# Fiber laser cutting machine, 4000 x 2000 mm

**Who needs it**
- Job shops that cut large flat sheet and load it by crane or by hand.
- They want an open, single-table machine with a free-standing operator console. The site provides the laser screen around it.

**Performance**
- Working area 4000 x 2000 mm; cutting head height travel at least 100 mm
- Table load 1200 kg
- Rapid travel at least 120 m/min and acceleration at least 1 g, along and across the table
- Sheet lies no higher than 1050 mm above the floor
- Smoke is drawn off where the head is cutting
- One person removes scrap at floor level, with the sheet support left in place

**Limits**
- Without console: 3.5 m wide, 6.5 m long, 2.7 m high, with every axis at any position
- At most 5.5 t, lifted in one piece
- The bed may not be bolted to the floor
- 400 V three-phase, at most 6 kW without laser source, chiller and fume fan

**Must connect to**
- A laser source of up to 6 kW, by one unbroken fiber with a QBH plug; smallest bend radius 200 mm
- The site's fume pipe, DN 200 (219 mm outside), with up to 3 kPa of suction
- Chiller hoses of 8 mm, and the site's cutting gases

**Safety and environment**
- Slag, sparks and metal dust in daily use
- Emergency stop of category 1 to EN 60204-1
- Electrical cabinet IP54

**Making it**
- 60 machines a year
- The maker is a sheet-metal and machine-building shop. It has one gantry mill for long work, and its deburring tumbler takes nothing over 300 mm long.

# The design

## What the sheet and the speed ask

1200 kg spread over 4000 x 2000 mm is a steel sheet 19 mm thick. It lies still while it is cut, so its weight is a static load. The dynamic load comes from what carries the head. I estimate 370 kg for everything that runs along the bed, and about 68 kg for what runs across it. At 1 g that needs 3.6 kN and 0.67 kN. I set both axes to 140 m/min, or 2.33 m/s, to leave some margin.

## Move the gantry, not the sheet

A moving table would need about twice 4 m of floor, which breaks the 6.5 m limit, and 11.8 kN to give the sheet alone 1 g. So the table stands still and a gantry runs over it on two legs. A carriage crosses on the beam, and a slide lifts the head.

A ball screw for the long axis loses on whirling. A 40 mm screw 4.5 m long whirls near 240 rpm, and with a 40 mm lead it would have to turn at 3500. Linear motors would hold steel dust on their magnets. Rack and pinion has neither fault, and each leg gets its own drive, so the beam is not dragged askew from one end.

## Side members that carry rails and smoke

Separate fume ducts beside the bed would cost width. I make each side member a closed box, with 12 mm webs 180 mm apart over their outer faces, and let it carry the smoke. Five 150 x 300 x 6 tubes join the boxes and divide the space below the table into four bays.

Each bay has three inlets of 60 x 80 mm on each side, behind a sliding gate with a 70 mm air cylinder. One open bay offers about 28,000 mm², close to the 31,400 mm² of the 200 mm outlet opening. With all bays open the inlet area would be four times that, and the air at the cut four times slower.

A cast bed would need webs of about 25 mm. That adds some 0.9 t in the webs alone and leaves only about 0.1 t under 5.5 t for thicker seats and cross members. The bed is therefore welded from S235 and stress relieved.

## One milled land for rail and rack

The rail seats start as 40 mm bar. After stress relief, the gantry mill takes them to 30 mm in one holding and leaves a land 4.5 mm high. The rail is pushed against one edge of the land and the rack against the other, so the two are parallel without measuring. The size 30 rails are 4800 mm long, with a 230 mm piece butted to each end once the blocks are on.

The two blocks under a leg stand 440 mm apart. With all the mass taken at beam height, 0.5 m up, 1 g puts 3.6 x 0.5 / 0.44 / 2 = 2.0 kN on a block, which is small for size 30, rated above 30 kN.

## Drives along and across

A module 2 pinion with 30 helical teeth moves 200 mm a turn.

- **Along:** two 1.5 kW servos with 5:1 reducers turn at 3500 rpm at top speed; they allow 4000. Peak force is 21.5 N m x 5 / 0.0318 m x 0.96 = 3240 N each. Together that is 6480 N, or 17.5 m/s² before rotor inertia.
- **Across:** one 750 W servo with a 7:1 reducer turns at 4900 of its 6000 rpm and gives 1520 N, or 22 m/s² on the same terms.

Each reducer sits on a plate with wide holes, and a jack screw sets the mesh. At full speed the gantry holds ½ x 370 x 2.33² = 1000 J, and the rotors, which act like some 50 kg more, bring it to 1140 J. The two 550 J buffers at each end can't take that. The carriage holds about 185 J, or 207 J with its rotor, and meets a 200 J buffer. Larger buffers must be chosen for both, and their stops moved to suit.

## A beam light enough to throw about

The beam is a 230 x 220 mm extrusion in 6063-T6 with 8 mm walls, doubled where rails, rack, stops and legs are screwed on. It weighs about 89 kg. A plain steel box of that outline with 6 mm walls would weigh 121 kg. Under the carriage's weight, the aluminium beam sags about 0.04 mm over 2.4 m. It is extruded with 5 mm of stock, because long extrusions bow and twist, then milled with shoulders for both size 25 rails and the rack.

The carriage and slide plates are milled from 6061-T6. A 400 W servo turns a 16 x 10 ball screw and gives 715 N against about 120 N of slide and head. A spring brake holds the slide when power is off.

## Slats, slag and scrap

The sheet lies on 59 toothed slats in four slotted ribs, which stand on the cross members. Slats and heat shields are bare 3 mm S235, because the beam eats them. They lift out without tools. Three slats have aprons that reach down to the shields and part the fume zones. Funnels lead scrap into four carts, which roll out to the left under the skirt. Six ball transfers in the front tube help a sheet on by hand.

## Getting the fiber to the head

Three drag chains of 200 mm radius carry the leads along, across and up. The fiber's plug passes no ordinary hole, so the fiber is laid sideways into a 12 mm slot in the connector plate and held by a split grommet. The chain above the head sets the machine's height.

## Stopping, and the console

The console stands at the front right corner, clear of the loading side. It holds the drives, safety relay and computer. Three stop buttons open two channels, and so does the switch on the laser screen's door, which needs two opening contacts for it. The beam and gas go off at once and the axes brake at peak force, from full speed in about 0.15 s and under 0.2 m. Torque is removed 0.5 s later.

## Sixty a year

That volume pays for no press tools. Plates and covers are laser cut and folded, and tubes are sawn. The bed's covers are 2 mm DC01, painted, with four panels of about 1310 mm a side so that one person can handle them. Parts over 300 mm have their edges brushed, since the tumbler cannot take them. Rails, racks, reducers, servos, bellows, chains and the cutting head are bought.

## Building and servicing it

The bed is welded, relieved, milled, drilled, painted and levelled. Rails, racks and blocks follow, then table, legs and beam. The carriage with its height axis is built on the bench. The long axis's chain is laid before the carriage goes on; the other chains, leads, bellows and covers follow, and the console comes last. 

A leg cover slides off to bare the jack screw and switches. A pump oils the long and cross axes; the height axis is greased by hand.

## Check against the brief

The model that follows lacks the changes still asked for under scrap, mass and supply, to the buffers and to the tight hole patterns. All of them hold up its release, supply until the buyer has answered.

- **Working area:** met; 4040 x 2028 mm between limit switches.
- **Height travel:** met, 122 mm.
- **Table load:** met; all 12 kN on the middle of one cross member gives 15 MPa, and under an even load an inner rib sees about 17 MPa between two members. Even tripled at the slots' corners, that is far below the 235 MPa of S235.
- **Speed and acceleration:** 140 m/min is met; with the rotors, peak force gives 6480 / 420 = 15.4 m/s² along and 1520 / 76 = 20 m/s² across. Near top speed 1 g isn't shown: the torque curves must still give 64 % of the peak there for the Y motors and 49 % for the X motor, and the moving mass is still to be weighed.
- **Sheet height:** met, 934 mm.
- **Smoke:** to be tested. The funnels stay open above the carts, so some air comes from below, and a closed gate stands at least 2 mm off its web and leaks.
- **Scrap:** missed; the carts roll out under the skirt, but pieces that land on the flat heat shields have to be pushed off between the slats. These shields must slope down to the bays so that scrap slides off, and the slats' aprons shortened to match; the slope is to be tried. Over the first and last cross members the table's tubes leave only 37 mm above the shields, so the shields there need a form of their own, still to be worked out.
- **Size:** met; about 3.12 m wide, 5.81 m long and 2.45 m high. The cross chain swings about 0.11 m past the left covers at the end of its travel. It could strike someone there, so the switch on the laser screen's door also stops the axes, through the safety relay.
- **Mass:** missed. The estimate of 4.5 t keeps the limit, but there are no lifting eyes, so how to sling the machine is still to be settled. Lifting lugs must be welded to the side members before stress relief; their size and places are to be worked out with the gantry locked.
- **Unbolted bed:** to be tested. Full thrust of 6.5 kN on 44 kN of weight needs a friction of 0.15 from the pads.
- **Supply:** missed at peaks, met as a continuous rating; motors and 24 V supply come to 4.5 kW together, or about 5.3 kW with losses of 15 %. At the end of a 1 g run-up the gantry alone takes 3.6 kN x 2.33 m/s = 8.4 kW for a moment. Does the buyer's 6 kW cap such peaks too? Then the drives need a capacitor bank and a feed that limits what they draw from the mains, both still to be sized.
- **Fiber radius:** met; the chains keep 200 mm. Bent round one centre with the other leads, the fiber would have only 193 mm up into the right leg, so its bend starts 12 mm sooner and has 205 mm. On the carriage it turns in two arcs of 81° with tangents of 174 mm, and 174 / tan 40.6° = 203 mm; with the chain above the head 10 mm lower it would have about 197 mm. The head takes a QBH plug and 6 kW.
- **Fume pipe, water and gas:** met; 219 mm spigot, 8 mm unions, and three gas inlets. At 3 kPa the 5 mm duct lid, 300 mm wide, sees 0.75 x 0.003 x (300 / 5)² = 8 MPa.
- **Slag, sparks and dust:** to be tested; flame-resistant bellows cover rails and racks, and 3 mm roofs the gates.
- **Stop category:** to be tested.
- **IP54:** to be tested. Round the keyboard's 4 mm lead, a grommet with a 24 mm bore would leave π/4 x (24² - 4²) = 440 mm² of the cabinet's front open. A split cable entry closes on the lead instead. It is screwed on from inside, to a 4 mm plate welded all round behind the front, so its screws don't pierce the cabinet.

Other trade-offs: position is read at the motors, with no scale on the bed. The reducers' 5 arcmin is 0.05 mm at the rack, plus the play left in the mesh. The pin holes of the nut seat and carriage deck, and the monitor's screw holes, are tight patterns, so a set may not go together. The pinned parts must be reamed in pairs, as face and risers are, and the panel's holes for the monitor widened.

design.py (build123d, millimetres) builds the pieces and their assembly, and ends with product, the parts list, where each made piece names the folder of its shop programs. Its other words: bodies: what moves as one, the first standing still; joins: how the copies of a body hold; joints: a tree, each at 0 in the pose drawn; stops: copies that meet at the end of a range; loops: pins that close a linkage; couples: gears, screws, belts and cables; cables: drawn only; order: each copy with the way it comes from, and how far; show: about six seconds of the product at work; beside: lies by the product; slings: cloth or cord fast to two bodies; carries: the load of its use; yearly: how many are made in a year; spec: the ratings, loads, sizes and flows of such a product; drives: what moves each axis; tools: tool points with their payload; tolerances: datums, sizes and fits that matter, by piece. Part 1 of 6:

FILE: design.py
"""Open single-table fiber laser sheet cutter, 4000 x 2000 mm, with its console.

x runs across the bed, y along it from the front face, z up from the floor. Pairs of numbers are (from, to).
Sizes of two-sided things are those of the right side.
"""
import functools
import math
from collections import namedtuple

from build123d import *


# ---------------------------------------------------------------- axes, measured from the parked pose
Y_RANGE, X_RANGE, Z_RANGE, FOCUS_RANGE = (-3950, 110), (-210, 1830), (-49, 79), (-12, 12)  # buffer to buffer; the switches leave 4040, 2028 and 122
GY = 4810  # front face of the beam
CX = -810  # middle of the carriage
NOZZLE_Z = 976
SHEET, THICK_SHEET, BRACKET_T = 2, 3, 4  # covers; shields and light brackets; brackets

# ---------------------------------------------------------------- outer covers
HALF_WIDTH, LENGTH = 1500, 5750
COVER_Z = (200, 900)
LOW_COVER_Z = 860  # the right run lies lower behind its hood
CORNER = 70  # the front corners are cut at 45 degrees
RECESS, RECESS_Z, RECESS_DEPTH, STRIP_Z = 103, (315, 775), 26, (350, 750)  # sunk black strip in each corner
WINDOW_X, WINDOW_Z, WINDOW_CLIP, TONGUE_X = 1130, (255, 860), 60, 640  # front window
FRONT_TOP_Y, CHEEK_Y = 468, CORNER + 25  # the cheeks are welded on here and ground flush
PANEL_BAR, PANEL_BAR_W, PANEL_BAR_Z = 5, 20, (WINDOW_Z[0] - 18, WINDOW_Z[1] + 14)  # bars behind the frame that carry the panel
PLUG_D, PLUG_HOLE, PLUG_AT = 115, 105, (370, 725)  # round cap in each side
SIDE_Y, SIDE_PANEL, SEAM = (490, 5730), 1310, 0.4  # each side is four butted panels
PANEL_Y = [SIDE_Y[0] + SIDE_PANEL * (k + 0.5) for k in range(4)]
HOOD_END = SIDE_Y[0] + SIDE_PANEL
INSET_Z, INSET_X = (320, 420), 1480  # long black inset
LIP_X = 1365  # inner edge of the side covers
BRACKET_Y = [y + u for y in PANEL_Y for u in (-520, 520)]
ARM_X = 1190  # arms that carry the front cover

# ---------------------------------------------------------------- bed
BED_Y = (462, 5738)
SEAT_X, SEAT_Z, SEAT_T, SEAT_BAR = (1000, 1240), 780, 30, 40  # a seat is milled from its bar once the bed is welded and stress relieved
LAND_T = 4.5  # the land between rail and rack is left standing
LAND_Z = (SEAT_Z, SEAT_Z + LAND_T)
INNER_WEB_X, OUTER_WEB_X, WEB_T = 1030, 1210, 12
WEB_Z = (240, SEAT_Z - SEAT_T)
POST_X, POST, POST_WALL, CAP_T = 1120, 180, 8, 10
FOOT_PLATE, FOOT_Z, FOOT_T, FOOT_R, FOOT_SPIGOT = 240, 80, 20, 15, 20  # each post stands on a levelling block of its plate's size
CROSS_W, CROSS_Z, CROSS_WALL, BAY_PITCH = 150, (440, 740), 6, 1040
CROSS_VENT = 10  # the webs shut both ends of a cross member; its air leaves here in welding and stress relief
CROSS_Y = [590 + BAY_PITCH * k for k in range(5)]
POST_Y = [*CROSS_Y, 5590]
BAY = BAY_PITCH - CROSS_W
BAY_Y = [y + CROSS_W / 2 for y in CROSS_Y[:-1]]  # where each bay begins
DUCT_Y, DUCT_Z, DUCT_T, SPIGOT_D, SPIGOT_WALL = (5460, 5700), (340, 640), 5, 219, 4
HATCH, HATCH_OPENING, HATCH_HOLES = (156, 360), (110, 300), (66, 165)  # the fume ducts are swept out from below, between each two posts
HATCH_Y = [(a + b) / 2 for a, b in zip(POST_Y, POST_Y[1:])]
FUNNEL_Z, FUNNEL_RUN, FUNNEL_LIP = (215, 540), 300, 30
CART, CART_X, CART_Z = (2000, 520), -250, (72, 190)  # its left end is in reach under the skirt
GATE_Z, GATE_H, GATE_Y, GATE_STROKE = 650, 110, (90, 473), 70  # slide gate of each fume zone, from the bay's start
INLET, INLET_Y = (60, 80), [130 + 2 * GATE_STROKE * k for k in range(3)]
GUIDE, GUIDE_Y, GATE_PLAY = (8, 14, 2), (GATE_Y[0], 500), 0.8  # channels that a gate runs in; it slides out of their rear ends
CYLINDER_X, CYLINDER_Y, CYLINDER_L, CYLINDER_PORTS = 1004, 568, 56 + GATE_STROKE, (6, 50 + GATE_STROKE)  # ISO 6432
GATE_SHIELD_Y, GATE_SHIELD_X, GATE_SHIELD_Z, GATE_SHIELD_SCREWS = (80, 740), 54, (-75, 34, 66, 95), (250, 85)  # hem, eaves, ridge and top, from the gate's middle
CROSSING = (CROSS_Y[3], 400)  # hoses cross under this cross member
SLEEVE_D, SLEEVE_WALL, SLEEVE_HOLE = 30, 2, 30.5  # pipes take the hoses through the fume ducts
SLEEVES = [*[(y + CYLINDER_Y + CYLINDER_L / 2, GATE_Z - 52) for y in BAY_Y], CROSSING]
Y_TRAY_Y, Y_TRAY_Z, Y_TRAY_T = (600, 3200), 300, 3
PLATE_Y, PLATE_X, PLATE_Z = 3450, (OUTER_WEB_X, 1415), (250, 470)  # connector plate
SOCKET_AT, UNION_AT, GROMMET_AT = [(1258, 375), (1320, 375)], [(1382, 290), (1382, 335)], (1382, 410)
FIBER_SLOT = 12  # the fiber's plug passes no hole, so the fiber is laid in from the plate's edge
SOCKET_HOLES, SOCKET_CUT, SOURCE_SOCKET_AT = (16, 51.5), (35, 86), (1290, 285)  # size 16B: 32 x 103
SOCKET_BOX, SOCKET_BOX_WALL, SOCKET_BOX_AT, ENTRY_T = (120, 200, 60), 8, (1289, 355), 16  # it shuts in the sockets' terminals
GATE_VALVES_AT, GAS_VALVES_AT = (3240, 540), (3800, 560)

# ---------------------------------------------------------------- table
TABLE_X, TABLE_Y, TABLE_Z, TABLE_TUBE, TABLE_WALL = 1016, (590, 4780), 930, 40, 4
RIB_X, RIB_Z, RIB_T = (-992, -380, 380, 992), (CROSS_Z[1], 910), 4
RIB_GAP, SHIELD_LEG = 4, 30  # heat shields and baffles end this far from a rib's middle; a shield lifts out under the table's tubes
SLAT_Z, SLAT_T, SLAT_L, TOOTH_PITCH, TOOTH_DEPTH = (834, 934), 3, 2028, 39, 24
SLAT_Y = [655 + 70 * k for k in range(59)]
BAFFLE_Y = [min(SLAT_Y, key=lambda y: abs(y - cross)) for cross in CROSS_Y[1:-1]]  # these slats reach down and part the fume zones
BALL_X = [-900 + 360 * k for k in range(6)]  # ball transfers

# ---------------------------------------------------------------- guides and drives
Rail = namedtuple("Rail", "width height waist pitch hole head sink top gap block_w block_l steel_l holes thread deep")
RAIL_30 = Rail(28, 26, 20.5, 80, 9, 14, 12, 45, 6, 60, 97.4, 70, 40, 8, 10)  # ISO 12090 profile rails
RAIL_25 = Rail(23, 22, 16.6, 60, 7, 11, 9, 40, 5.5, 48, 84, 58, 35, 6, 8)
RAIL_15 = Rail(15, 15, 11, 60, 4.5, 7.5, 5.3, 28, 4.3, 34, 61.4, 39.4, 26, 4, 5)
Y_RAIL_X, Y_RAIL_Y, Y_RAIL_L, X_RAIL_L, Z_RAIL_L = 1130, sum(BED_Y) / 2, 4800, 2520, 360
RAIL_END_L = 230  # butted to each end of a Y rail once its blocks are on; the folded bellows lies on it
PIN, PIN_L = 8, 16  # datum pins of the Z unit
CLAMP_T, CLAMP_Y = 5, [Y_RAIL_Y + 864 * (k - 2.5) for k in range(6)]
MODULE, TEETH, TRAVEL_A_TURN, BACKLASH = 2, 30, 200, 0.3  # helical rack and pinion
PITCH_R, CIRCULAR_PITCH = TRAVEL_A_TURN / math.tau, TRAVEL_A_TURN / TEETH
HELIX = math.acos(MODULE * TEETH / 2 / PITCH_R)  # 19.53 degrees
RACK, RACK_L, RACK_HOLES, RACK_HOLE_BACK, RACK_SINK, RACK_PIN = 24, 1000, 125, 13, 7, 6
Y_RACK_X, Y_RACK_Y, RACK_BACK = 1238, 960, RACK - MODULE  # a rack's back lies this far behind its pitch line
LAND_X = (Y_RAIL_X + RAIL_30.width / 2, Y_RACK_X - RACK_BACK)  # its edges are the shoulders of rail and rack
PINION_LIFT, SHAFT_END, SHAFT_SHORT = 2, 9, 0.5  # a reducer's shaft ends this far above its pinion's underside, just short of the washer
KEYWAY = {6: 2.8, 10: 3.3}  # DIN 6885, depth in the hub
Servo = namedtuple("Servo", "flange plate body brake encoder pilot circle screw shaft reach")
Y_SERVO = Servo(130, 12, 130, 0, 35, 110, 145, 8, 22, 58)
X_SERVO = Servo(80, 9, 105, 0, 30, 70, 90, 6, 19, 35)
Z_SERVO = Servo(60, 8, 85, 40, 28, 50, 70, 5, 14, 30)
Reducer = namedtuple("Reducer", "d height pilot pilot_l circle screw shaft shaft_l reach key end_screw washer ratio servo")
Y_REDUCER = Reducer(120, 135, 90, 9, 108, 8, 32, 58, 70, 10, 12, 8, 5, Y_SERVO)  # stock frames 120 and 90, with keyed shafts and DIN 332 end threads
X_REDUCER = Reducer(90, 115, 68, 8, 80, 6, 22, 36, 46, 6, 8, 6, 7, X_SERVO)
RING, PINION_HOLE = 72, 84
Y_PLATE, Y_PLATE_HOLES = (120, 184, 17), (45, 78)  # plates that carry the reducers
X_PLATE, X_PLATE_HOLES = (112, 140, 14), (42, 58)
X_WELL, X_BOSS, MESH_ROOM = (92, 17), (104, 13), 6  # the X reducer stands in a cup that hangs through the deck, with room to go into mesh
JACK, WASHER_T = (18, 44, 16), 1.6
SWITCH_L, SWITCH_GAP = 70, 3  # inductive switches M12

# ---------------------------------------------------------------- gantry
LEG_X, LEG_Y, LEG_Z = (1060, 1360), (GY - 40, GY + 530), (828, 1183)  # leg housing
LEG_MID = sum(LEG_X) / 2
BASE_X, BASE_Y = (1062, 1354), (GY - 35, GY + 525)  # leg inside it
LEG_PLATE_T, LEG_STOCK = 25, 3  # the welded leg is milled by this much where blocks, drive and beam bear
BASE_Z = (SEAT_Z + RAIL_30.top, SEAT_Z + RAIL_30.top + LEG_PLATE_T - LEG_STOCK)
SPOT_D, BLOCK_GRIP = 18, 19.5  # spot faces for the blocks' screws, and the plate that is left under them
LEG_RIB_X, LEG_RIB_T = (1062, 1338), 8
Y_BLOCK_Y, Y_PINION_Y = (GY + 20, GY + 460), GY + 330
Y_PINION_X = Y_RACK_X + PITCH_R
Y_LAND_X, Y_LAND_Y, JACK_LAND_Y, Y_LAND_R = (Y_PINION_X - 66, Y_PINION_X + 66), GY + 233, GY + 295, 16  # milled on the leg's base for drive plate and jack block
# cellular polyurethane buffers take 2.8 J a cm3 in 3/4 of their length: 2 x 550 J for the gantry and 200 J for the carriage, their energy at full speed
Y_STOP_X, Y_STOP, Y_BUFFER, Y_BUFFER_Z, BUFFER_PLATE = 1184, (64, 76, 70), 63, 39, (56, 62, 12)
TRIP_W, TRIP_T, TRIP_HOLES, Y_SWITCH_IN = 26, 6, (12, 34), 30
Y_TRIP_L = Y_BUFFER + BUFFER_PLATE[2] + Y_SWITCH_IN + 10  # it trips 10 ahead of the buffer
BEAM_X, BEAM_Y, BEAM_Z = 1462, (GY, GY + 230), (1190, 1410)
BEAM_WALL, BEAM_PAD, BEAM_RIB, BEAM_EDGE = 8, 16, 6, 3
BEAM_STOCK = 5  # extruded on its top, front seat and feet, and milled off with the bow and twist
LEG_TOP_Z = (BEAM_Z[0] - LEG_PLATE_T + LEG_STOCK, BEAM_Z[0])
TOP_RAIL_Y, FRONT_RAIL_Z, X_RACK_Y = GY + 40, 1270, GY + 172
RIDGE_H, RAIL_RIDGE, RACK_RIDGE, RELIEF, BEAM_FOOT = 3, 10, 4, (2, 1), 48  # milled ridges are the shoulders of rails and rack, each with a relief at its foot
X_BLOCK, X_PINION = 100, 90  # from the carriage's middle
X_STOP_Y, X_STOP, X_BUFFER, X_BUFFER_H, X_SWITCH_Y, X_SWITCH = GY + 92, (48, 75, 32), 50, 30, GY + 132, 98
X_TRAY_X, X_TRAY_Y, X_TRAY_Z, X_TRAY_T = 1430, GY + 560, (1265, 1420), 3
DROP_X, DROP_Y = (1100, 1342), (GY + 258, GY + 402)  # a Y motor lifts out, and leads drop into each leg here
RISE_X, RISE_Y = (1110, 1350), (GY + 440, GY + 516)  # and rise from the Y chain through the right one
END_PLATE_Y, END_PLATE_Z, END_PLATE_DEPTH = (GY - 75, GY + 290), (1165, 1492), 30
PUMP_AT, LEG_HUB_AT = (350, GY + 345), (760, GY + 275)
FRAME_T, Y_FOLD, X_FOLD = 6, 36, 24  # end frames of the bellows, and the cloth from a valley to a ridge
Y_BELLOWS_Z, Y_FOLDS = (812, 900), 68  # a fold closes to 3.3, so the pack has room when a buffer is crushed
X_BELLOWS_Y, X_BELLOWS_Z, X_BELLOWS_LIP, X_FOLDS = (GY - 60, GY + 270), (1186, 1470), 1400, 60

# ---------------------------------------------------------------- carriage and slide
CARRIAGE = 163  # half its width inside the housing
X_TRIP_L = X_BUFFER + CARRIAGE - X_SWITCH + 6  # it trips 6 ahead of the buffer
DECK_Y = (GY - RAIL_25.top, GY + 320)  # top plate
DECK_Z = (BEAM_Z[1] + RAIL_25.top, BEAM_Z[1] + RAIL_25.top + 20)
FACE_Y, FACE_Z = (DECK_Y[0] - 20, DECK_Y[0]), (1200, 1790)  # front plate
GUSSET_X, GUSSET, GUSSET_T, DOWEL = 144, (170, 230), 12, 10
RISER, RISER_Z, Z_RAIL_X, Z_RAIL_Z, Z_BLOCK_Z = 38, (1255, 1485), 55, 1355, (1290, 1450)
SLIDE_Y = (FACE_Y[0] - RISER - RAIL_15.top - 15, FACE_Y[0] - RISER - RAIL_15.top)
SLIDE_X, SLIDE_Z = 75, (1072, 1620)
SCREW_Y, SCREW_D, LEAD = FACE_Y[0] - 32, 16, 10  # ball screw
NUT_D, NUT_L, NUT_FLANGE, NUT_CIRCLE, NUT_Z = 28, 47, 10, 38, 1392
STOP_RING = 10
END_BLOCK_Z = NUT_Z - NUT_L + Z_RANGE[0] - STOP_RING  # its top
BEARING_BLOCK_Z = NUT_Z + NUT_FLANGE + Z_RANGE[1] + STOP_RING  # its underside
BEARING, BEARING_BLOCK, BEARING_CAP, CAP_CIRCLE = (12, 28, 8), 24, 6, 42  # two 7001, back to back
NIP = 0.2  # the outer rings stand proud by this, so the cap clamps them
JOURNAL_Z = BEARING_BLOCK_Z + BEARING_BLOCK + NIP - 2 * BEARING[2]
Z_MOTOR_Z, MOTOR_PLATE_T = 1588, 16
FLAG_Z, FLAG_H, Z_SWITCH_X = 1600, 16, 100
Z_TRIPS = (Z_RANGE[0] + 3, Z_RANGE[1] - 28, Z_RANGE[1] - 3)  # lower limit, 4 under the slats' tips; zero; upper limit
HEAD_FRONT, HEAD_OFFSET, HEAD_HOLES, HEAD_HOLE_Z = 50, 75.5, 50, (125, 255)  # the cutting head's front and its mounting face, from the optical axis
OPTIC_Y = SLIDE_Y[0] - HEAD_OFFSET
FOCUS_Z, COLLIMATOR_Z, WINDOW_Z_HEAD, LENS_D = 200, 286, (150, 318), 30  # above the nozzle's tip
HOUSING_Y, HOUSING_Z, HOUSING_REAR_Z = (GY - 305, GY + 642), (1195, 2010), 1520
PROW_Y, PROW_FACET, PROW_CHEEK = GY - 370, 55, 60
MOUTH_Z, MOUTH_X = 1360, 120  # the head shows through an inverted V
TRIM_T, TRIM_BAND_Z, TRIM_FORK_Z, TRIM_END = 1.5, 1938, 1820, GY - 215
TRIM_WINDOW, TRIM_WINDOW_Z = 50, [1410 + 115 * k for k in range(4)]
GUARD_FLANGE, GUARD_GAP = 34, 4  # guard behind the X pinion, in line with the bellows
CARRIAGE_HUB_AT, DISTRIBUTOR_AT = (CX - 40, GY + 215), (CX, GY + 5)
DECK_OIL_HOLES = [*[(CX + u, y) for y in (TOP_RAIL_Y, GY - 30) for u in (-45, 45)], (CX + 5, X_RACK_Y)]  # to the four X blocks and the rack

# ---------------------------------------------------------------- drag chains
Link = namedtuple("Link", "pitch height width bar rung turn")
BIG_LINK, SMALL_LINK = Link(100, 64, 120, 8, 16, 30), Link(100, 44, 108, 6, 40, 30)  # both are R200 chains, so their bends lie on the links' stops
BEND_R = 200  # what the fiber bears
CHAIN_SCREWS, END_BAR = 25, 8
Y_CHAIN_X, X_CHAIN_Y = 1306, GY + 490

# ---------------------------------------------------------------- console
CON_X, CON_HALF, CON_BACK, CON_Z = 2445, 445, 670, (20, 2110)
SHELF_Y, SHELF_Z = (-65, 312), (1182, 1242)
SCREEN_TILT, KNEE_TILT = 16.5, 11.5
CON_TOP_Y = SHELF_Y[1] + (CON_Z[1] - SHELF_Z[1]) * math.tan(math.radians(SCREEN_TILT))
CON_TOE_Y = SHELF_Y[1] - (SHELF_Z[1] - CON_Z[0]) * math.tan(math.radians(KNEE_TILT))
BAY_HALF, BAY_Z = 380, 203  # box under the shelf
DOOR_Z, DOOR_DEPTH = (210, 1105), 110  # box on the back
SEAL, DOOR_SWING = (10, 3), 189.8  # foam seal as the shut door presses it; the door opens until it meets the console's side
HINGE_D, HINGE_L, HINGE_PIN, HINGE_OFF, HINGE_Z = 14, 80, 8, 9, (DOOR_Z[0] + 110, DOOR_Z[1] - 110)
LOCK_X, LOCK_Z = CON_X - 385, (DOOR_Z[0] + 190, DOOR_Z[1] - 190)
LOCK_D, LOCK_FLAT, LOCK_L, LOCK_GRIP, CAM, CAM_LAP = 19, 16, 30, 30.2, (40, 16, 2), 8
REAR_STOP_AT = (1420, 800)  # an emergency stop at each rear corner of the bed
PANEL_HALF, PANEL_V, PANEL_T = 380, (222, 780), 3  # black panel, measured up the slope from the shelf
SCREEN_SIZE, SCREEN_V = (520, 300), 567
BUTTON_U, BUTTON_V, BUTTON_HOLE = [-230 + 77 * k for k in range(6)], 311, 22.3  # five buttons, then the stop
WELL, WELL_Y, WELL_DEPTH = (580, 240), 130, 28  # sunk tray for the keyboard
CON_FEET = [(CON_X + u, y) for u in (-405, 405) for y in (125, 630)]
KEYBOARD_LEAD, WELL_HOLE = (200, 1130), (200, 85)  # the keyboard's lead passes front and well here
LEAD_ENTRY, LEAD_ENTRY_SCREWS, LEAD_LIP, LEAD_RISE = (64, 40, 6.5), 25, (4.3, 1), 1.3  # split entry behind the sloping front; the level lead meets its lip this far above the hole's axis
GROMMET_HOLE = 30  # hole in the panel
GROMMET_T = 2  # panel thickness
GROMMET_BORE = 24  # bore, for the cable
GROMMET_OD = 37  # flange diameter
GROMMET_F = 2.2  # flange thickness, each side
GROMMET_H = 6.4  # height over all
GROMMET_SKIN = 0  # skin that closes the bore at the outer face, 0 if open
VENTS, FAN_Z, MAT, FAN_HOLES = [(u, DOOR_Z[1] - 110) for u in (-200, 200)], DOOR_Z[0] + 110, (150, 120, 12), (80, 65)  # filtered air is blown in below, and leaves above
FAN_DEPTH = 54
CON_FLOOR_Z, CON_FLOOR_T, MOUNT_Y, MOUNT_Z, MOUNT_RAIL = 100, 3, 335, (260, 1060), (6, 30)
GLAND_AT, MAIN_SWITCH_AT, CONDUIT_D = [(CON_X + u, 155) for u in (220, 140, 300)], (520, 1160), 34  # two conduits and the mains lead
DIN_V, DIN_L, BOARD, BOARD_AT, STANDOFF = 680, 680, (160, 100, 1.6), (165, 450), 8
BOARD_HOLES = [(u, v) for u in (-75, 0, 75) for v in (-45, 45)]
BOARD_CHANNELS, BOARD_SUPPLY, BOARD_TERMINALS = [-60 + 24 * k for k in range(4)], 58, 44  # four relays and the inlet
# units on the mounting plate: width, height, depth, places
UNITS = {
    "Y servo drive": (90, 170, 180, [(-300, 920), (-190, 920)]),
    "X servo drive": (70, 170, 180, [(-90, 920)]),
    "Z servo drive": (50, 170, 150, [(-10, 920)]),
    "Line filter": (70, 170, 80, [(130, 920)]),
    "Braking resistor": (30, 165, 60, [(285 + 35 * k, 450) for k in range(3)]),
    "Power supply": (115, 200, 50, [(280, 905)]),
    "Height controller": (120, 110, 45, [(0, 450)]),
    "Computer": (230, 200, 80, [(-225, 430)]),
}
MODULES = {"Breaker": (54, 82, 72, 280), "Control breaker": (18, 82, 72, 235), "Contactor": (55, 86, 95, 190), "Safety relay": (45, 100, 115, 110), "Terminal strip": (300, 56, 50, -150)}


# ================================================================ drawing helpers
UP, DOWN, RIGHT, LEFT, BACK, FRONT = (0, 0, 1), (0, 0, -1), (1, 0, 0), (-1, 0, 0), (0, 1, 0), (0, -1, 0)
CUT = Mode.SUBTRACT
STANDING = (Align.CENTER, Align.CENTER, Align.MIN)
HANGING = (Align.CENTER, Align.CENTER, Align.MAX)
HERE = Location()
PITCH = {3: 0.5, 4: 0.7, 5: 0.8, 6: 1, 8: 1.25, 10: 1.5, 12: 1.75, 20: 2.5}  # ISO 261
CLEARANCE = {3: 3.4, 4: 4.5, 5: 5.5, 6: 6.6, 8: 9, 10: 11, 12: 13.5}  # ISO 273
CAP_HEAD = {3: 5.5, 4: 7, 5: 8.5, 6: 10, 8: 13, 10: 16, 12: 18}
BUTTON_HEAD = {3: 5.7, 4: 7.6, 5: 9.5, 6: 10.5, 8: 14}
CLINCH_HOLE, CLINCH_BODY, BALL_SEAT = {4: 5.4, 5: 6.4}, {4: 7.9, 5: 8.7}, 22  # of self-clinching nuts; of a ball transfer
COVER_HOLE = 5.5  # M4 with play for welded brackets


def mid(span):
    return (span[0] + span[1]) / 2


def size(span):
    return abs(span[1] - span[0])


def about(centre, half):
    return (centre - half, centre + half)


def both(half):
    return (-half, half)


def symmetric(points):
    """The right half of an outline, and its mirror image."""
    return [*points, *[(-u, v) for u, v in reversed(points) if u]]


def corners(u, v):
    return [(a * u, b * v) for a in (-1, 1) for b in (-1, 1)]


def on_circle(circle):
    """Four holes on a bolt circle, at 45 degrees."""
    return corners(circle / math.sqrt(8), circle / math.sqrt(8))


def plan(z):
    """Drawing plane (x, y), facing up."""
    return Location(Plane.XY.offset(z))


def side(x):
    """Drawing plane (y, z), facing right."""
    return Location(Plane.YZ.offset(x))


def front(y):
    """Drawing plane (x, z), facing the front."""
    return Location(Plane.XZ.offset(-y))


def facing(origin, z_dir, x_dir):
    return Location(Plane(origin, x_dir, z_dir))


def flank(a, b):
    """Drawing plane on the flat from a to b of a bent section: u along it, v along the bends."""
    way = (Vector(b) - Vector(a)).normalized()
    return facing(Vector(a), (way.Y, -way.X, 0), way)


def outline(points, r=0):
    with BuildSketch() as sketch:
        with BuildLine():
            Polyline(*points, close=True)
        make_face()
        if r:
            fillet(sketch.vertices(), r)
    return sketch.sketch


def window(u, v, r=0):
    return outline([(u[0], v[0]), (u[1], v[0]), (u[1], v[1]), (u[0], v[1])], r)


def discs(d, *centres):
    with BuildSketch() as sketch:
        with Locations(*centres):
            Circle(d / 2)
    return sketch.sketch


def slots(w, h, r, centres):
    with BuildSketch() as sketch:
        with Locations(*centres):
            RectangleRounded(w, h, r)
    return sketch.sketch


def bend_radius(t):
    return t if t < 3 else 1.5 * t


def bent(points, t=SHEET):
    """Section of a folded sheet that lies to the left of the line through the points."""
    p, r = [Vector(q) for q in points], bend_radius(t)
    ways = [(b - a).normalized() for a, b in zip(p, p[1:])]
    left = [Vector(-w.Y, w.X) for w in ways]
    with BuildSketch() as sketch:
        with BuildLine():
            for depth in (0, t):
                last = p[0] + left[0] * depth
                for k in range(1, len(p) - 1):
                    turn = math.atan2(ways[k - 1].cross(ways[k]).Z, ways[k - 1].dot(ways[k]))
                    corner = p[k] + (left[k - 1] + left[k]) * (depth / (1 + math.cos(turn)))
                    setback = (r + t - depth if turn > 0 else r + depth) * math.tan(abs(turn) / 2)
                    Line(last, corner - ways[k - 1] * setback)
                    last = corner + ways[k] * setback
                    TangentArc(corner - ways[k - 1] * setback, last, tangent=ways[k - 1])
                Line(last, p[-1] + left[-1] * depth)
            Line(p[0], p[0] + left[0] * t)
            Line(p[-1], p[-1] + left[-1] * t)
        make_face()
    return sketch.sketch


def tube(w, h, wall):
    with BuildSketch() as sketch:
        RectangleRounded(w, h, 2 * wall)
        RectangleRounded(w - 2 * wall, h - 2 * wall, wall, mode=CUT)
    return sketch.sketch


def hexagon(flats):
    with BuildSketch() as sketch:
        RegularPolygon(flats / 2, 6, major_radius=False)
    return sketch.sketch


def block(at, x, y, z, mode=Mode.ADD):
    with Locations(at * Pos(mid(x), mid(y), mid(z))):
        Box(size(x), size(y), size(z), mode=mode)


def barrel(at, d, z, mode=Mode.ADD):
    with Locations(at * Pos(0, 0, mid(z))):
        Cylinder(d / 2, size(z), mode=mode)


def lathe(profile, mode=Mode.ADD):
    """A round body from its (radius, z) outline."""
    revolve(front(0) * outline(profile), Axis.Z, mode=mode)


def pierce(sketch, reach):
    """Cut a drawing through what lies within reach of its plane."""
    extrude(sketch, amount=reach, both=True, mode=CUT)


def fold(plane, points, span, t=SHEET):
    """A folded sheet: its section on the plane, its length along the plane's normal."""
    extrude(plane * Pos(0, 0, span[0]) * bent(points, t), amount=size(span))


def pan(at, w, l, depth, t=SHEET):
    """A sheet tray w by l on the plane, with four flanges folded up."""
    relief = bend_radius(t) + 2 * t
    for turn, across, along in ((0, w, l), (90, l, w)):
        fold(at * Rot(0, 0, turn) * front(0), [(-across / 2, depth), (-across / 2, 0), (across / 2, 0), (across / 2, depth)], both(along / 2 - relief), t)


def bore(at, places, d, start, end):
    """Holes that run into the work from each place, between two depths."""
    with Locations(*[at * place * Pos(0, 0, -start) for place in places]):
        Cylinder(d / 2, end - start, align=HANGING, mode=CUT)


def seat_bore(at, place, d, depth):
    """A fitting bore with a lead-in of 0.5."""
    bore(at, [place], d, 0, depth)
    with Locations(at * place):
        Cone(d / 2, d / 2 + 0.5, 0.5, align=HANGING, mode=CUT)


def clear(at, *fixings, sunk=0, d=0):
    """Clearance holes for these screws, counterbored where their heads are sunk."""
    for kind, thread, length, _, places in (FIXINGS[name] for name in fixings):
        bore(at, places, d or CLEARANCE[thread], 0, length)
        if sunk:
            bore(at, places, CAP_HEAD[thread] + 1, -sunk, 0)
        if kind == "Countersunk":
            with Locations(*[at * place for place in places]):
                Cone(thread / 2, 1.12 * thread, 0.62 * thread, align=HANGING, mode=CUT)


def tap(at, *fixings, blind=False):
    """Tapped holes for these screws; a blind one is drilled two and a half pitches deeper."""
    for _, thread, length, _, places in (FIXINGS[name] for name in fixings):
        full = length + (2 * PITCH[thread] if blind else 12)
        bore(at, places, thread, 0, full)
        if blind:
            bore(at, places, round(thread - PITCH[thread], 1), full, full + 2.5 * PITCH[thread])


def nut_holes(at, name):
    for d, place in CLINCHED[name]:
        bore(at, [place], CLINCH_HOLE[d], 0, THICK_SHEET)


def slit_collar(at, use, outer, z):
    """A slit, with the seat and the thread of the screw that draws it shut."""
    block(HERE, (0, outer), both(0.75), z, CUT)
    bore(at, FIXINGS[use].places, CAP_HEAD[FIXINGS[use].thread] + 1, -outer, 0)
    bore(at, FIXINGS[use].places, CLEARANCE[FIXINGS[use].thread], 0, FIXINGS[use].thread + 1)
    tap(at, use)


def own(name, copy=0):
    """From the machine's coordinates to those of the piece."""
    return AT[name][copy].inverse()


def mirrored(shape):
    with BuildPart() as part:
        add(shape.mirror(Plane.YZ))
    return part.part


def aim(way, points):
    return [Location(Plane(Vector(p), z_dir=way)) for p in points]


def aim_both(way, points, x=0):
    """The same on both sides of the plane at x."""
    return aim(way, [(x + a, b, c) for a, b, c in points]) + aim((-way[0], *way[1:]), [(x - a, b, c) for a, b, c in points])


def turned(place, y):
    """A copy on the right, and one on the left, turned about the upright through y."""
    return [place, Pos(0, 2 * y, 0) * Rot(0, 0, 180) * place]


def flipped(place, z):
    """A copy on the right, and one on the left, rolled over about the height z."""
    return [place, Pos(0, 0, 2 * z) * Rot(0, 180, 0) * place]


def row(length, pitch):
    count = round(length / pitch)
    return [pitch * (k - (count - 1) / 2) for k in range(count)]


# ================================================================ drag chains, link by link
Chain = namedtuple("Chain", "axis start link count reach fixed moving")
CHAINS = {  # start: the fixed end, heading along x with the bend toward z; reach: the moving end along x
    "Y": Chain(BACK, facing((Y_CHAIN_X, 3180, Y_TRAY_Z + Y_TRAY_T + BIG_LINK.height / 2), UP, FRONT), BIG_LINK, 29, 3180 - GY - 290, "frame", "gantry"),
    "X": Chain(RIGHT, facing((-216, X_CHAIN_Y, X_TRAY_Z[0] + X_TRAY_T + BIG_LINK.height / 2), UP, LEFT), BIG_LINK, 20, -216 - CX + 145, "gantry", "carriage"),
    "Z": Chain(UP, facing((CX, OPTIC_Y + 2 * BEND_R, 1884), FRONT, UP), SMALL_LINK, 13, -64, "carriage", "slide"),
}


def chain_pins(name, travel):
    """The pins lie on two straight runs and a half circle; the bend rolls on until the last pin meets its bracket."""
    chain = CHAINS[name]
    reach = chain.reach + travel * Vector(chain.axis).dot(chain.start.x_axis.direction)
    bend = (chain.count * chain.link.pitch - math.pi * BEND_R + reach) / 2

    def point(run):
        angle = min(max(run - bend, 0) / BEND_R, math.pi)
        return (min(run, bend) + BEND_R * math.sin(angle) - max(run - bend - math.pi * BEND_R, 0), BEND_R * (1 - math.cos(angle)))

    for _ in range(6):
        run, pins = 0, [(0, 0)]
        for _ in range(chain.count):
            run += chain.link.pitch
            for _ in range(4):
                run += chain.link.pitch - math.dist(point(run), pins[-1])
            pins.append(point(run))
        bend += (reach - pins[-1][0]) / 2
    return pins


def chain_headings(name, travel):
    pins = chain_pins(name, travel)
    return [abs(math.degrees(math.atan2(b[1] - a[1], b[0] - a[0]))) for a, b in zip(pins, pins[1:])]


LINKS = {name: [chain.start * Location((u, 0, v), (0, -heading, 0)) for (u, v), heading in zip(chain_pins(name, 0), chain_headings(name, 0))] for name, chain in CHAINS.items()}


def chain_screws(name, end, face, t):
    """Two screws through a bracket t thick into an end link; face 1 is the inside of the loop."""
    link = CHAINS[name].link
    return [LINKS[name][end] * Location((link.pitch / 2, v, face * (link.height / 2 + t)), (90 - 90 * face, 0, 0)) for v in (-CHAIN_SCREWS, CHAIN_SCREWS)]


# ================================================================ where each copy stands
def pinion_on(rack, x, y):
    """A pinion with its axis at x, y, clocked so that its teeth lie in the gaps of the rack."""
    along = (rack.inverse() * Pos(x, y, 0)).position.X
    return rack * Location((along, PITCH_R, PINION_LIFT), (0, 0, -90 - (along - PINION_LIFT * math.tan(HELIX)) * 360 / TRAVEL_A_TURN))


SIDES = (1, -1)
SCREEN = facing((CON_X, SHELF_Y[1], SHELF_Z[1]), Vector(FRONT).rotate(Axis.X, -SCREEN_TILT), RIGHT)
KNEE = facing((CON_X, SHELF_Y[1], SHELF_Z[1]), Vector(FRONT).rotate(Axis.X, -KNEE_TILT), RIGHT)
KNEE_HOLE = (KEYBOARD_LEAD[0], (KEYBOARD_LEAD[1] - SHELF_Z[1]) / math.cos(math.radians(KNEE_TILT)))
MOUNT = facing((CON_X, MOUNT_Y + SHEET, 0), BACK, LEFT)
HEAD = Pos(CX, OPTIC_Y, NOZZLE_Z)
DIAGONAL = [Location((s * (HALF_WIDTH - CORNER / 2), CORNER / 2, 0), (0, 0, s * 45)) for s in SIDES]  # y points into the corner
Y_DRIVES = [Location((s * Y_PINION_X, Y_PINION_Y, BASE_Z[1] - LEG_STOCK), (0, 0, 90 + 90 * s)) for s in SIDES]  # x points to the rack
X_DRIVE = Location((CX + X_PINION, X_RACK_Y + PITCH_R, DECK_Z[1]), (0, 0, -90))
Y_REDUCERS, X_REDUCER_AT = [p * Pos(0, 0, Y_PLATE[2]) for p in Y_DRIVES], X_DRIVE * Pos(0, 0, X_PLATE[2] - X_WELL[1])
Y_MOTORS, X_MOTOR = [p * Pos(0, 0, Y_REDUCER.height) for p in Y_REDUCERS], X_REDUCER_AT * Location((0, 0, X_REDUCER.height), (0, 0, 180))
Z_MOTOR = Pos(CX, SCREW_Y, Z_MOTOR_Z)
RACK_RUNS = [facing((Y_RACK_X, Y_RACK_Y + 4.5 * RACK_L, SEAT_Z), UP, FRONT), facing((-Y_RACK_X, Y_RACK_Y, SEAT_Z), UP, BACK), facing((X_PINION - 1.25 * RACK_L, X_RACK_Y, BEAM_Z[1]), UP, RIGHT)]
RACK_COUNTS = (4, 4, 2)  # whole lengths; a half length ends each run
PINIONS = [pinion_on(run, drive.position.X, drive.position.Y) for run, drive in zip(RACK_RUNS, [*Y_DRIVES, X_DRIVE])]
Y_STOP_Y = (BASE_Y[0] - BUFFER_PLATE[2] + Y_RANGE[0] - Y_BUFFER, BASE_Y[1] + BUFFER_PLATE[2] + Y_RANGE[1] + Y_BUFFER)
Y_STOPS = [Location((s * Y_STOP_X, y, LAND_Z[1]), (0, 0, turn)) for s in SIDES for y, turn in zip(Y_STOP_Y, (0, 180))]
X_STOPS = [Location((CX + travel + s * (CARRIAGE + X_BUFFER), X_STOP_Y, BEAM_Z[1]), (0, 0, s * 90)) for s, travel in zip((-1, 1), X_RANGE)]
RACK_PINS = [[run * Pos(k * RACK_L + RACK_HOLES / 4, -RACK_HOLE_BACK, -10) for k in range(count + 1)] for run, count in zip(RACK_RUNS, RACK_COUNTS)]  # the shoulder aligns each length, and one pin takes its thrust
Z_PIN_SUNK = PIN_L - RAIL_15.gap + 0.8  # the blocks pass over the pins
BEARING_PINS = aim_both(FRONT, [(10, FACE_Y[0] + PIN_L / 2, BEARING_BLOCK_Z + BEARING_BLOCK / 2)], CX)
RISER_PINS = aim_both(FRONT, [(Z_RAIL_X, FACE_Y[0] + PIN_L / 2, z) for z in about(mid(RISER_Z), 30)], CX)
NUT_SEAT_PINS = aim_both(BACK, [(24, SLIDE_Y[1] - PIN_L / 2, NUT_Z - NUT_L / 2)], CX)
Z_RAIL_PINS = aim(BACK, [(CX + Z_RAIL_X + (RAIL_15.width + PIN) / 2, SLIDE_Y[1] - Z_PIN_SUNK, z) for z in about(Z_RAIL_Z, 150)])  # the other rail is set by running the slide
PINS = {"Carriage face": BEARING_PINS + RISER_PINS, "Slide plate": NUT_SEAT_PINS + Z_RAIL_PINS}
DOOR_Y, HINGE_AT = CON_BACK + DOOR_DEPTH, (CON_X + CON_HALF + HINGE_OFF, CON_BACK + SEAL[1] / 2)
REAR_STOPS = aim_both(BACK, [(REAR_STOP_AT[0], LENGTH, REAR_STOP_AT[1])])
Y_FRAME_Y = [(BED_Y[0], BACK), (LEG_Y[0], FRONT), (LEG_Y[1], BACK), (BED_Y[1], FRONT)]
X_FRAME_X = [-BEAM_X, CX - CARRIAGE - SHEET - FRAME_T, CX + CARRIAGE + SHEET, BEAM_X - FRAME_T]
ZONES = [place for y in BAY_Y for place in flipped(Pos(INNER_WEB_X, y, GATE_Z), GATE_Z)]
CYLINDERS = [facing((s * CYLINDER_X, y + CYLINDER_Y, GATE_Z), BACK, DOWN) for y in BAY_Y for s in SIDES]  # their ports point down, away from the sparks
CARTS = [Pos(CART_X, y + BAY / 2, CART_Z[0]) for y in BAY_Y]
SLEEVE_DROP = (SLEEVE_HOLE - SLEEVE_D) / 2
FEET = [(s * POST_X, y) for s in SIDES for y in POST_Y]
BRACKETS = [(Location((s * OUTER_WEB_X, y, WEB_Z[0]), (0, 0, 90 - 90 * s)), s < 0 or y < HOOD_END) for s in SIDES for y in BRACKET_Y]
SIDE_PANELS = [(Location((s * HALF_WIDTH, y, COVER_Z[0]), (0, 0, 90 - 90 * s)), s < 0 or y < HOOD_END) for s in SIDES for y in PANEL_Y]

AT = {
    # bed
    "Bottom plate": [Pos(s * POST_X, BED_Y[0], WEB_Z[0]) for s in SIDES],
    "Inner web": [Pos(x, BED_Y[0], WEB_Z[0]) for x in (INNER_WEB_X, -INNER_WEB_X - WEB_T)],
    "Outer web": [Pos(x, BED_Y[0], WEB_Z[0]) for x in (OUTER_WEB_X - WEB_T, -OUTER_WEB_X)],
    "Right seat": [Pos(Y_RAIL_X, mid(BED_Y), SEAT_Z)],
    "Left seat": [Pos(-Y_RAIL_X, mid(BED_Y), SEAT_Z)],
    "End cap": [Location((s * POST_X, y + CAP_T / 2, WEB_Z[0]), (0, 0, 90 - 90 * s)) for y in (BED_Y[0] - CAP_T, BED_Y[1]) for s in SIDES],
    "Cross member": [Pos(0, y, mid(CROSS_Z)) for y in CROSS_Y],
    "Duct channel": [Pos(0, DUCT_Y[1], mid(DUCT_Z))],
    "Duct lid": [Pos(0, DUCT_Y[0], mid(DUCT_Z))],
    "Exhaust spigot": aim(BACK, [(0, DUCT_Y[1], mid(DUCT_Z))]),
    "Post": [Pos(x, y, FOOT_Z + FOOT_T) for x, y in FEET],
    "Foot plate": [Pos(x, y, FOOT_Z) for x, y in FEET],
    "Levelling block": [Pos(x, y, 0) for x, y in FEET],
    "Duct hatch": [facing((s * POST_X, y, WEB_Z[0] - WEB_T), DOWN, RIGHT) for s in SIDES for y in HATCH_Y],
    "Tall bracket": [place for place, tall in BRACKETS if tall],
    "Low bracket": [place for place, tall in BRACKETS if not tall],
    "Front arm": flipped(Pos(ARM_X, BED_Y[0] - CAP_T, mid(COVER_Z)), mid(COVER_Z)),
    "Y tray": [Pos(Y_CHAIN_X, Y_TRAY_Y[0], Y_TRAY_Z)],
    "Connector plate": [Pos(OUTER_WEB_X, PLATE_Y, PLATE_Z[0])],
    "Socket box": [facing((SOCKET_BOX_AT[0], PLATE_Y, SOCKET_BOX_AT[1]), FRONT, RIGHT)],
    "Socket lid": [facing((SOCKET_BOX_AT[0], PLATE_Y - SOCKET_BOX[2], SOCKET_BOX_AT[1]), FRONT, RIGHT)],
    "Cable entry": [facing((x, PLATE_Y - SOCKET_BOX[2] - BRACKET_T, z), FRONT, RIGHT) for x, z in SOCKET_AT],
    "Long funnel wall": [place for y in BAY_Y for place in turned(Pos(0, y, FUNNEL_Z[1]), y + BAY / 2)],
    "Short funnel wall": [place for y in BAY_Y for place in turned(Location((INNER_WEB_X, y + BAY / 2, FUNNEL_Z[1]), (0, 0, 90)), y + BAY / 2)],
    "Heat shield": [Pos(s * mid(RIB_X[2:]), y, CROSS_Z[1]) for y in CROSS_Y for s in SIDES],
    "Middle heat shield": [Pos(0, y, CROSS_Z[1]) for y in CROSS_Y],
    "Gate shield": [place for y in BAY_Y for place in turned(Pos(INNER_WEB_X, y + mid(GATE_SHIELD_Y), GATE_Z), y + mid(GATE_SHIELD_Y))],
    "Gate guide": [zone * Location((-GUIDE[0] / 2, mid(GUIDE_Y), s * (GATE_H / 2 + GUIDE[2] + GATE_PLAY)), (90 + 90 * s, 0, 90)) for zone in ZONES for s in SIDES],
    "Gate": [zone * Pos(-GUIDE[0] / 2, GATE_Y[0], 0) for zone in ZONES],
    "Cylinder bracket": [zone * Pos(0, CYLINDER_Y, 0) for zone in ZONES],
    "Gate cylinder": CYLINDERS,
    "Rod nut": [place * Pos(0, 0, GATE_Y[1] - CYLINDER_Y - back) for place in CYLINDERS for back in (0, THICK_SHEET + 3)],
    "Nose nut": [*(place * Pos(0, 0, -BRACKET_T - 8) for place in CYLINDERS), *aim(FRONT, [(x, PLATE_Y, z) for x, z in (*UNION_AT, SOURCE_SOCKET_AT)])],
    "Scrap cart": CARTS,
    "Cart castor": [cart * Location((u, v, 0), (0, 0, 90)) for cart in CARTS for u, v in corners(CART[0] / 2 - 100, CART[1] / 2 - 60)],
    "Socket": [facing((x, PLATE_Y + BRACKET_T, z), BACK, RIGHT) for x, z in SOCKET_AT],
    "Water union": aim(BACK, [(x, PLATE_Y + BRACKET_T, z) for x, z in UNION_AT]),
    "Fiber grommet": aim(BACK, [(GROMMET_AT[0], PLATE_Y, GROMMET_AT[1])]),
    "Source socket": aim(BACK, [(SOURCE_SOCKET_AT[0], PLATE_Y + BRACKET_T, SOURCE_SOCKET_AT[1])]),
    "Hose sleeve": aim_both(RIGHT, [(INNER_WEB_X, y, z - SLEEVE_DROP) for y, z in SLEEVES]),
    "Sleeve bush": [place for way, x in ((LEFT, INNER_WEB_X), (RIGHT, OUTER_WEB_X)) for place in aim_both(way, [(x, CROSSING[0], CROSSING[1] - SLEEVE_DROP)])],
    "Gate valves": [facing((s * OUTER_WEB_X, *GATE_VALVES_AT), (s, 0, 0), (0, s, 0)) for s in SIDES],
    "Gas valves": [facing((OUTER_WEB_X, *GAS_VALVES_AT), RIGHT, BACK)],
    # table
    "Table side": [Pos(s * (TABLE_X + TABLE_TUBE / 2), TABLE_Y[0], SEAT_Z) for s in SIDES],
    "Table front": [Pos(0, TABLE_Y[0] + TABLE_TUBE / 2, SEAT_Z)],
    "Table back": [Pos(0, y - TABLE_TUBE / 2, SEAT_Z) for y in (TABLE_Y[1], SIDE_Y[1])],
    "Slat rib": [Pos(x - RIB_T / 2, TABLE_Y[0] + TABLE_TUBE, RIB_Z[0]) for x in RIB_X],
    "Slat": [Location((0, y, SLAT_Z[0]), (0, 0, 180 * (k % 2))) for k, y in enumerate(SLAT_Y) if y not in BAFFLE_Y],  # every other one is turned, so the tips are staggered
    "Baffle slat": [Location((0, y, SLAT_Z[0]), (0, 0, 180 * (SLAT_Y.index(y) % 2))) for y in BAFFLE_Y],
    "Ball transfer": [Pos(x, TABLE_Y[0] + TABLE_TUBE / 2, TABLE_Z) for x in BALL_X],
    "Rear deck": [Pos(0, TABLE_Y[1], TABLE_Z)],
    # covers
    "Front frame": [Pos(0, 0, COVER_Z[0])],
    "Front cheek": [Pos(s * (HALF_WIDTH - SHEET / 2), CHEEK_Y, COVER_Z[0]) for s in SIDES],
    "Front top": [Pos(0, 0, COVER_Z[1])],
    "Corner liner": [place * Pos(0, RECESS_DEPTH, mid(STRIP_Z)) for place in DIAGONAL],
    "Corner strip": [place * Pos(0, RECESS_DEPTH, mid(STRIP_Z)) for place in DIAGONAL],
    "Panel bar": [Pos(0, SHEET, z) for z in PANEL_BAR_Z],
    "Front panel": [Pos(0, SHEET + PANEL_BAR, mid(WINDOW_Z))],
    "Side cap": aim_both(RIGHT, [(HALF_WIDTH, *PLUG_AT)]),
    "Side cover": [place for place, tall in SIDE_PANELS if tall],
    "Low cover": [place for place, tall in SIDE_PANELS if not tall],
    "Skirt": [place for place, _ in SIDE_PANELS],
    "Side inset": [Location((s * HALF_WIDTH, mid(SIDE_Y) + k * SIDE_PANEL, COVER_Z[0]), (0, 0, 90 - 90 * s)) for s in SIDES for k in (-1, 1)],
    "Rear cover": [Pos(0, LENGTH, mid(COVER_Z))],
    "Y bellows frame": [facing((s * LEG_MID, y, Y_BELLOWS_Z[0]), way, (-way[1], 0, 0)) for s in SIDES for y, way in Y_FRAME_Y],
    "Front bellows": [facing((s * LEG_MID, BED_Y[0] + FRAME_T, Y_BELLOWS_Z[0]), BACK, LEFT) for s in SIDES],
    "Rear bellows": [facing((s * LEG_MID, LEG_Y[1] + FRAME_T, Y_BELLOWS_Z[0]), BACK, LEFT) for s in SIDES],
    # Y axis
    "Y rail": [Location((s * Y_RAIL_X, Y_RAIL_Y, SEAT_Z), (0, 0, 90)) for s in SIDES],
    "Y rail end": [Location((s * Y_RAIL_X, y, SEAT_Z), (0, 0, 90)) for s in SIDES for y in about(Y_RAIL_Y, (Y_RAIL_L + RAIL_END_L) / 2)],
    "Y block": [Location((s * Y_RAIL_X, y, SEAT_Z), (0, 0, 90)) for s in SIDES for y in Y_BLOCK_Y],
    "Rail clamp": [Location((s * (Y_RAIL_X - RAIL_30.width / 2), y, SEAT_Z), (0, 0, 90 + 90 * s)) for s in SIDES for y in CLAMP_Y],
    "Rack": [run * Pos(RACK_L * k, 0, 0) for run, count in zip(RACK_RUNS, RACK_COUNTS) for k in range(count)],
    "Short rack": [run * Pos(RACK_L * count, 0, 0) for run, count in zip(RACK_RUNS, RACK_COUNTS)],
    "Rack pin": [place for run in RACK_PINS for place in run],
    "Datum pin": [place for places in PINS.values() for place in places],
    "Pinion": PINIONS[:2],
    "Pinion washer": [p * Location((0, 0, SHAFT_END - SHAFT_SHORT), (180, 0, 0)) for p in PINIONS[:2]],
    "Y stop": Y_STOPS,
    "Y buffer": [stop * aim(BACK, [(0, 0, Y_BUFFER_Z)])[0] for stop in Y_STOPS],
    "Buffer plate": [facing((s * Y_STOP_X, y, LAND_Z[1] + Y_BUFFER_Z), way, (-way[1], 0, 0)) for s in SIDES for y, way in zip(BASE_Y, (FRONT, BACK))],
    "Y trip": Y_STOPS,
    "Right leg base": [Pos(Y_RAIL_X, GY, BASE_Z[0])],
    "Left leg base": [Pos(-Y_RAIL_X, GY, BASE_Z[0])],
    "Leg rib": [Pos(s * (x + LEG_RIB_T / 2) - LEG_RIB_T / 2, GY, BASE_Z[1]) for s in SIDES for x in LEG_RIB_X],
    "Leg web": [Pos(s * (mid(LEG_RIB_X) + LEG_RIB_T / 2), mid(BEAM_Y), BASE_Z[1]) for s in SIDES],
    "Right leg top": [Pos(LEG_MID, mid(BEAM_Y), LEG_TOP_Z[1])],
    "Left leg top": [Pos(-LEG_MID, mid(BEAM_Y), LEG_TOP_Z[1])],
    "Chain hanger": [Pos(Y_CHAIN_X, GY + 240, BASE_Z[0])],
    "Y drive plate": Y_DRIVES,
    "Jack block": [*(p * Pos(-Y_PLATE[0] / 2 - 1, 0, 0) for p in Y_DRIVES), X_DRIVE * Pos(-X_PLATE[0] / 2 - 1, 0, 0)],
    "Y reducer": Y_REDUCERS,
    "Y reducer output": [p * Pos(0, 0, SHAFT_END + Y_REDUCER.reach) for p in PINIONS[:2]],
    "Y motor": Y_MOTORS,
    "Right leg shell": [Pos(LEG_X[0], GY, LEG_Z[0])],
    "Left leg shell": [Pos(-LEG_X[0], GY, LEG_Z[0])],
    "Leg lid": flipped(Pos(LEG_MID, LEG_Y[1], LEG_Z[1]), LEG_Z[1] - SHEET / 2),

    "Leg cover": turned(Pos(LEG_X[1], mid(LEG_Y), LEG_Z[0]), mid(LEG_Y)),
    "Limit switch": [
        *aim(UP, [(s * Y_STOP_X, y, LAND_Z[1] + TRIP_T + SWITCH_GAP) for s in SIDES for y in (BASE_Y[0] + Y_SWITCH_IN, BASE_Y[1] - Y_SWITCH_IN)]),
        *aim(UP, [(CX + u, X_SWITCH_Y, BEAM_Z[1] + TRIP_T + SWITCH_GAP) for u in (-X_SWITCH - 24, -X_SWITCH, X_SWITCH)]),
        *aim(BACK, [(CX + Z_SWITCH_X, FACE_Y[0] - 15, FLAG_Z + travel + math.copysign(FLAG_H / 2, travel)) for travel in Z_TRIPS]),
    ],
    # beam and X axis
    "Beam": [Pos(0, mid(BEAM_Y), mid(BEAM_Z))],
    "Beam dowel": [Pos(s * (LEG_MID + 35), GY + 30, BEAM_Z[0] - 18) for s in SIDES],
    "X rail": [facing((0, TOP_RAIL_Y, BEAM_Z[1]), UP, RIGHT), facing((0, GY, FRONT_RAIL_Z), FRONT, RIGHT)],
    "X block": [facing(at, way, RIGHT) for s in SIDES for at, way in (((CX + s * X_BLOCK, TOP_RAIL_Y, BEAM_Z[1]), UP), ((CX + s * X_BLOCK, GY, FRONT_RAIL_Z), FRONT))],
    "X stop": X_STOPS,
    "X buffer": [stop * facing((0, 0, X_STOP[2] - X_BUFFER_H / 2), BACK, RIGHT) for stop in X_STOPS],
    "X trip": [Pos(0, X_SWITCH_Y - X_STOP_Y, 0) * stop for stop in X_STOPS],
    "X tray": [Pos(0, BEAM_Y[1], X_TRAY_Z[0])],
    "Right end plate": [Pos(BEAM_X, mid(END_PLATE_Y), mid(END_PLATE_Z))],
    "Left end plate": [Pos(-BEAM_X, mid(END_PLATE_Y), mid(END_PLATE_Z))],
    "X bellows frame": [Pos(x, GY, BEAM_Z[1]) for x in X_FRAME_X],
    "Left bellows": [facing((X_FRAME_X[0] + FRAME_T, X_BELLOWS_Y[0], X_BELLOWS_Z[0]), RIGHT, BACK)],
    "Right bellows": [facing((X_FRAME_X[2] + FRAME_T, X_BELLOWS_Y[0], X_BELLOWS_Z[0]), RIGHT, BACK)],
    "Oil pump": [Pos(*PUMP_AT, X_TRAY_Z[0] + X_TRAY_T)],
    "Oil distributor": [Pos(*DISTRIBUTOR_AT, DECK_Z[1])],
    "Sensor hub": [Pos(*LEG_HUB_AT, X_TRAY_Z[0] + X_TRAY_T), Location((*CARRIAGE_HUB_AT, DECK_Z[1]), (0, 0, 90))],
    # carriage
    "Carriage deck": [Pos(CX, DECK_Y[0], DECK_Z[0])],
    "Carriage face": [facing((CX, FACE_Y[0], FACE_Z[0]), FRONT, RIGHT)],
    "Carriage dowel": aim(BACK, [(CX + s * 15, FACE_Y[1] - 14, mid(DECK_Z)) for s in SIDES]),
    "Gusset": [facing((CX + s * GUSSET_X - GUSSET_T / 2, DECK_Y[0], DECK_Z[1]), RIGHT, BACK) for s in SIDES],
    "Striker": [Pos(CX, X_STOP_Y, DECK_Z[0])],
    "X drive plate": [X_DRIVE],
    "X reducer": [X_REDUCER_AT],
    "X reducer output": [PINIONS[2] * Pos(0, 0, SHAFT_END + X_REDUCER.reach)],
    "Carriage pinion": PINIONS[2:],
    "Carriage pinion washer": [PINIONS[2] * Location((0, 0, SHAFT_END - SHAFT_SHORT), (180, 0, 0))],
    "X motor": [X_MOTOR],
    "Pinion guard": [Pos(CX, X_BELLOWS_Y[1] - SHEET, DECK_Z[0])],
    "Chain mast": [Pos(CX - 115, DECK_Y[1], DECK_Z[1])],
    "Rear chain bracket": [Pos(CX, FACE_Y[1], FACE_Z[1])],
    "Left housing panel": [Pos(CX - CARRIAGE, GY, HOUSING_Z[0])],
    "Right housing panel": [Pos(CX + CARRIAGE, GY, HOUSING_Z[0])],
    "Housing hood": [Pos(CX, HOUSING_Y[1], HOUSING_Z[1])],
    "Prow": [Pos(CX, PROW_Y, HOUSING_Z[0])],
    "Prow trim": [Pos(CX, PROW_Y, HOUSING_Z[0])],
    "Trim cap": [Pos(CX, PROW_Y, HOUSING_Z[1])],
    # Z axis
    "Riser": [facing((CX + s * Z_RAIL_X, FACE_Y[0], mid(RISER_Z)), FRONT, UP) for s in SIDES],
    "Z rail": [facing((CX + s * Z_RAIL_X, SLIDE_Y[1], Z_RAIL_Z), BACK, UP) for s in SIDES],
    "Z block": [facing((CX + s * Z_RAIL_X, SLIDE_Y[1], z), BACK, UP) for s in SIDES for z in Z_BLOCK_Z],
    "Bearing block": [Pos(CX, SCREW_Y, BEARING_BLOCK_Z)],
    "Bearing cap": [Pos(CX, SCREW_Y, BEARING_BLOCK_Z + BEARING_BLOCK + NIP)],
    "Screw bearing": [Pos(CX, SCREW_Y, JOURNAL_Z + BEARING[2] * k) for k in range(2)],
    "Lock nut": [Pos(CX, SCREW_Y, JOURNAL_Z + 2 * BEARING[2])],
    "Ball screw": [Pos(CX, SCREW_Y, JOURNAL_Z)],
    "Ball nut": [Pos(CX, SCREW_Y, NUT_Z)],
    "Nut seat": [Pos(CX, SCREW_Y, NUT_Z - NUT_L)],
    "End block": [Pos(CX, SCREW_Y, END_BLOCK_Z - 16)],
    "Stop ring": [Pos(CX, SCREW_Y, z) for z in (END_BLOCK_Z, BEARING_BLOCK_Z - STOP_RING)],
    "Coupling": [Location((CX, SCREW_Y, JOURNAL_Z + 31), (0, 0, 90))],
    "Motor plate": [Pos(CX, SCREW_Y, Z_MOTOR_Z - MOTOR_PLATE_T)],
    "Z motor": [Z_MOTOR],
    "Slide plate": [facing((CX, SLIDE_Y[1], SLIDE_Z[0]), FRONT, RIGHT)],
    "Switch flag": [Pos(CX + SLIDE_X, SLIDE_Y[0], FLAG_Z)],
    "Front chain bracket": [Pos(CX, SLIDE_Y[0], SLIDE_Z[1])],
    "Height amplifier": [facing((CX - 25, SLIDE_Y[0], 1450), FRONT, RIGHT)],
    # cutting head
    "Head body": [HEAD],
    "Window drawer": [HEAD * Pos(0, 0, z) for z in WINDOW_Z_HEAD],
    "Focus cell": [HEAD * Pos(0, 0, FOCUS_Z)],
    "Lens": [HEAD * Pos(0, 0, z) for z in (FOCUS_Z, COLLIMATOR_Z)],
    # chains
    "Chain end": [LINKS[name][k] for name in "YX" for k in (0, -1)],
    "Chain link": [place for name in "YX" for place in LINKS[name][1:-1]],
    "Z chain end": [LINKS["Z"][k] for k in (0, -1)],
    "Z chain link": LINKS["Z"][1:-1],
    # console
    "Console left side": [Pos(CON_X - CON_HALF, CON_BACK, CON_Z[0])],
    "Console right side": [Pos(CON_X + CON_HALF, CON_BACK, CON_Z[0])],
    "Console front": [Pos(CON_X, SHELF_Y[1], SHELF_Z[1])],
    "Console back": [Pos(CON_X, CON_BACK, CON_Z[0])],
    "Console floor": [Pos(CON_X, CON_BACK, CON_FLOOR_Z)],
    "Console bay": [Pos(CON_X, 0, BAY_Z)],
    "Shelf": [Pos(CON_X, SHELF_Y[0], SHELF_Z[1])],
    "Keyboard well": [Pos(CON_X, WELL_Y, SHELF_Z[1] - SHEET - WELL_DEPTH)],
    "Keyboard": [Pos(CON_X, WELL_Y - 25, SHELF_Z[1] - WELL_DEPTH)],
    "Console door": [Pos(CON_X, DOOR_Y, mid(DOOR_Z))],
    "Door seal": [facing((CON_X, CON_BACK, mid(DOOR_Z)), BACK, LEFT)],
    "Hinge pin": [Pos(*HINGE_AT, z) for z in HINGE_Z],
    "Lock barrel": [facing((LOCK_X, DOOR_Y, z), BACK, LEFT) for z in LOCK_Z],
    "Lock keeper": [facing((LOCK_X - CAM[0] + CAM_LAP, CON_BACK, z), LEFT, BACK) for z in LOCK_Z],
    "Console foot": [Location((x, y, 0), (0, 0, 90 if y < CON_BACK / 2 else -90)) for x, y in CON_FEET],
    "Weld nut": [Pos(x, y, CON_FLOOR_Z - 10) for x, y in CON_FEET],
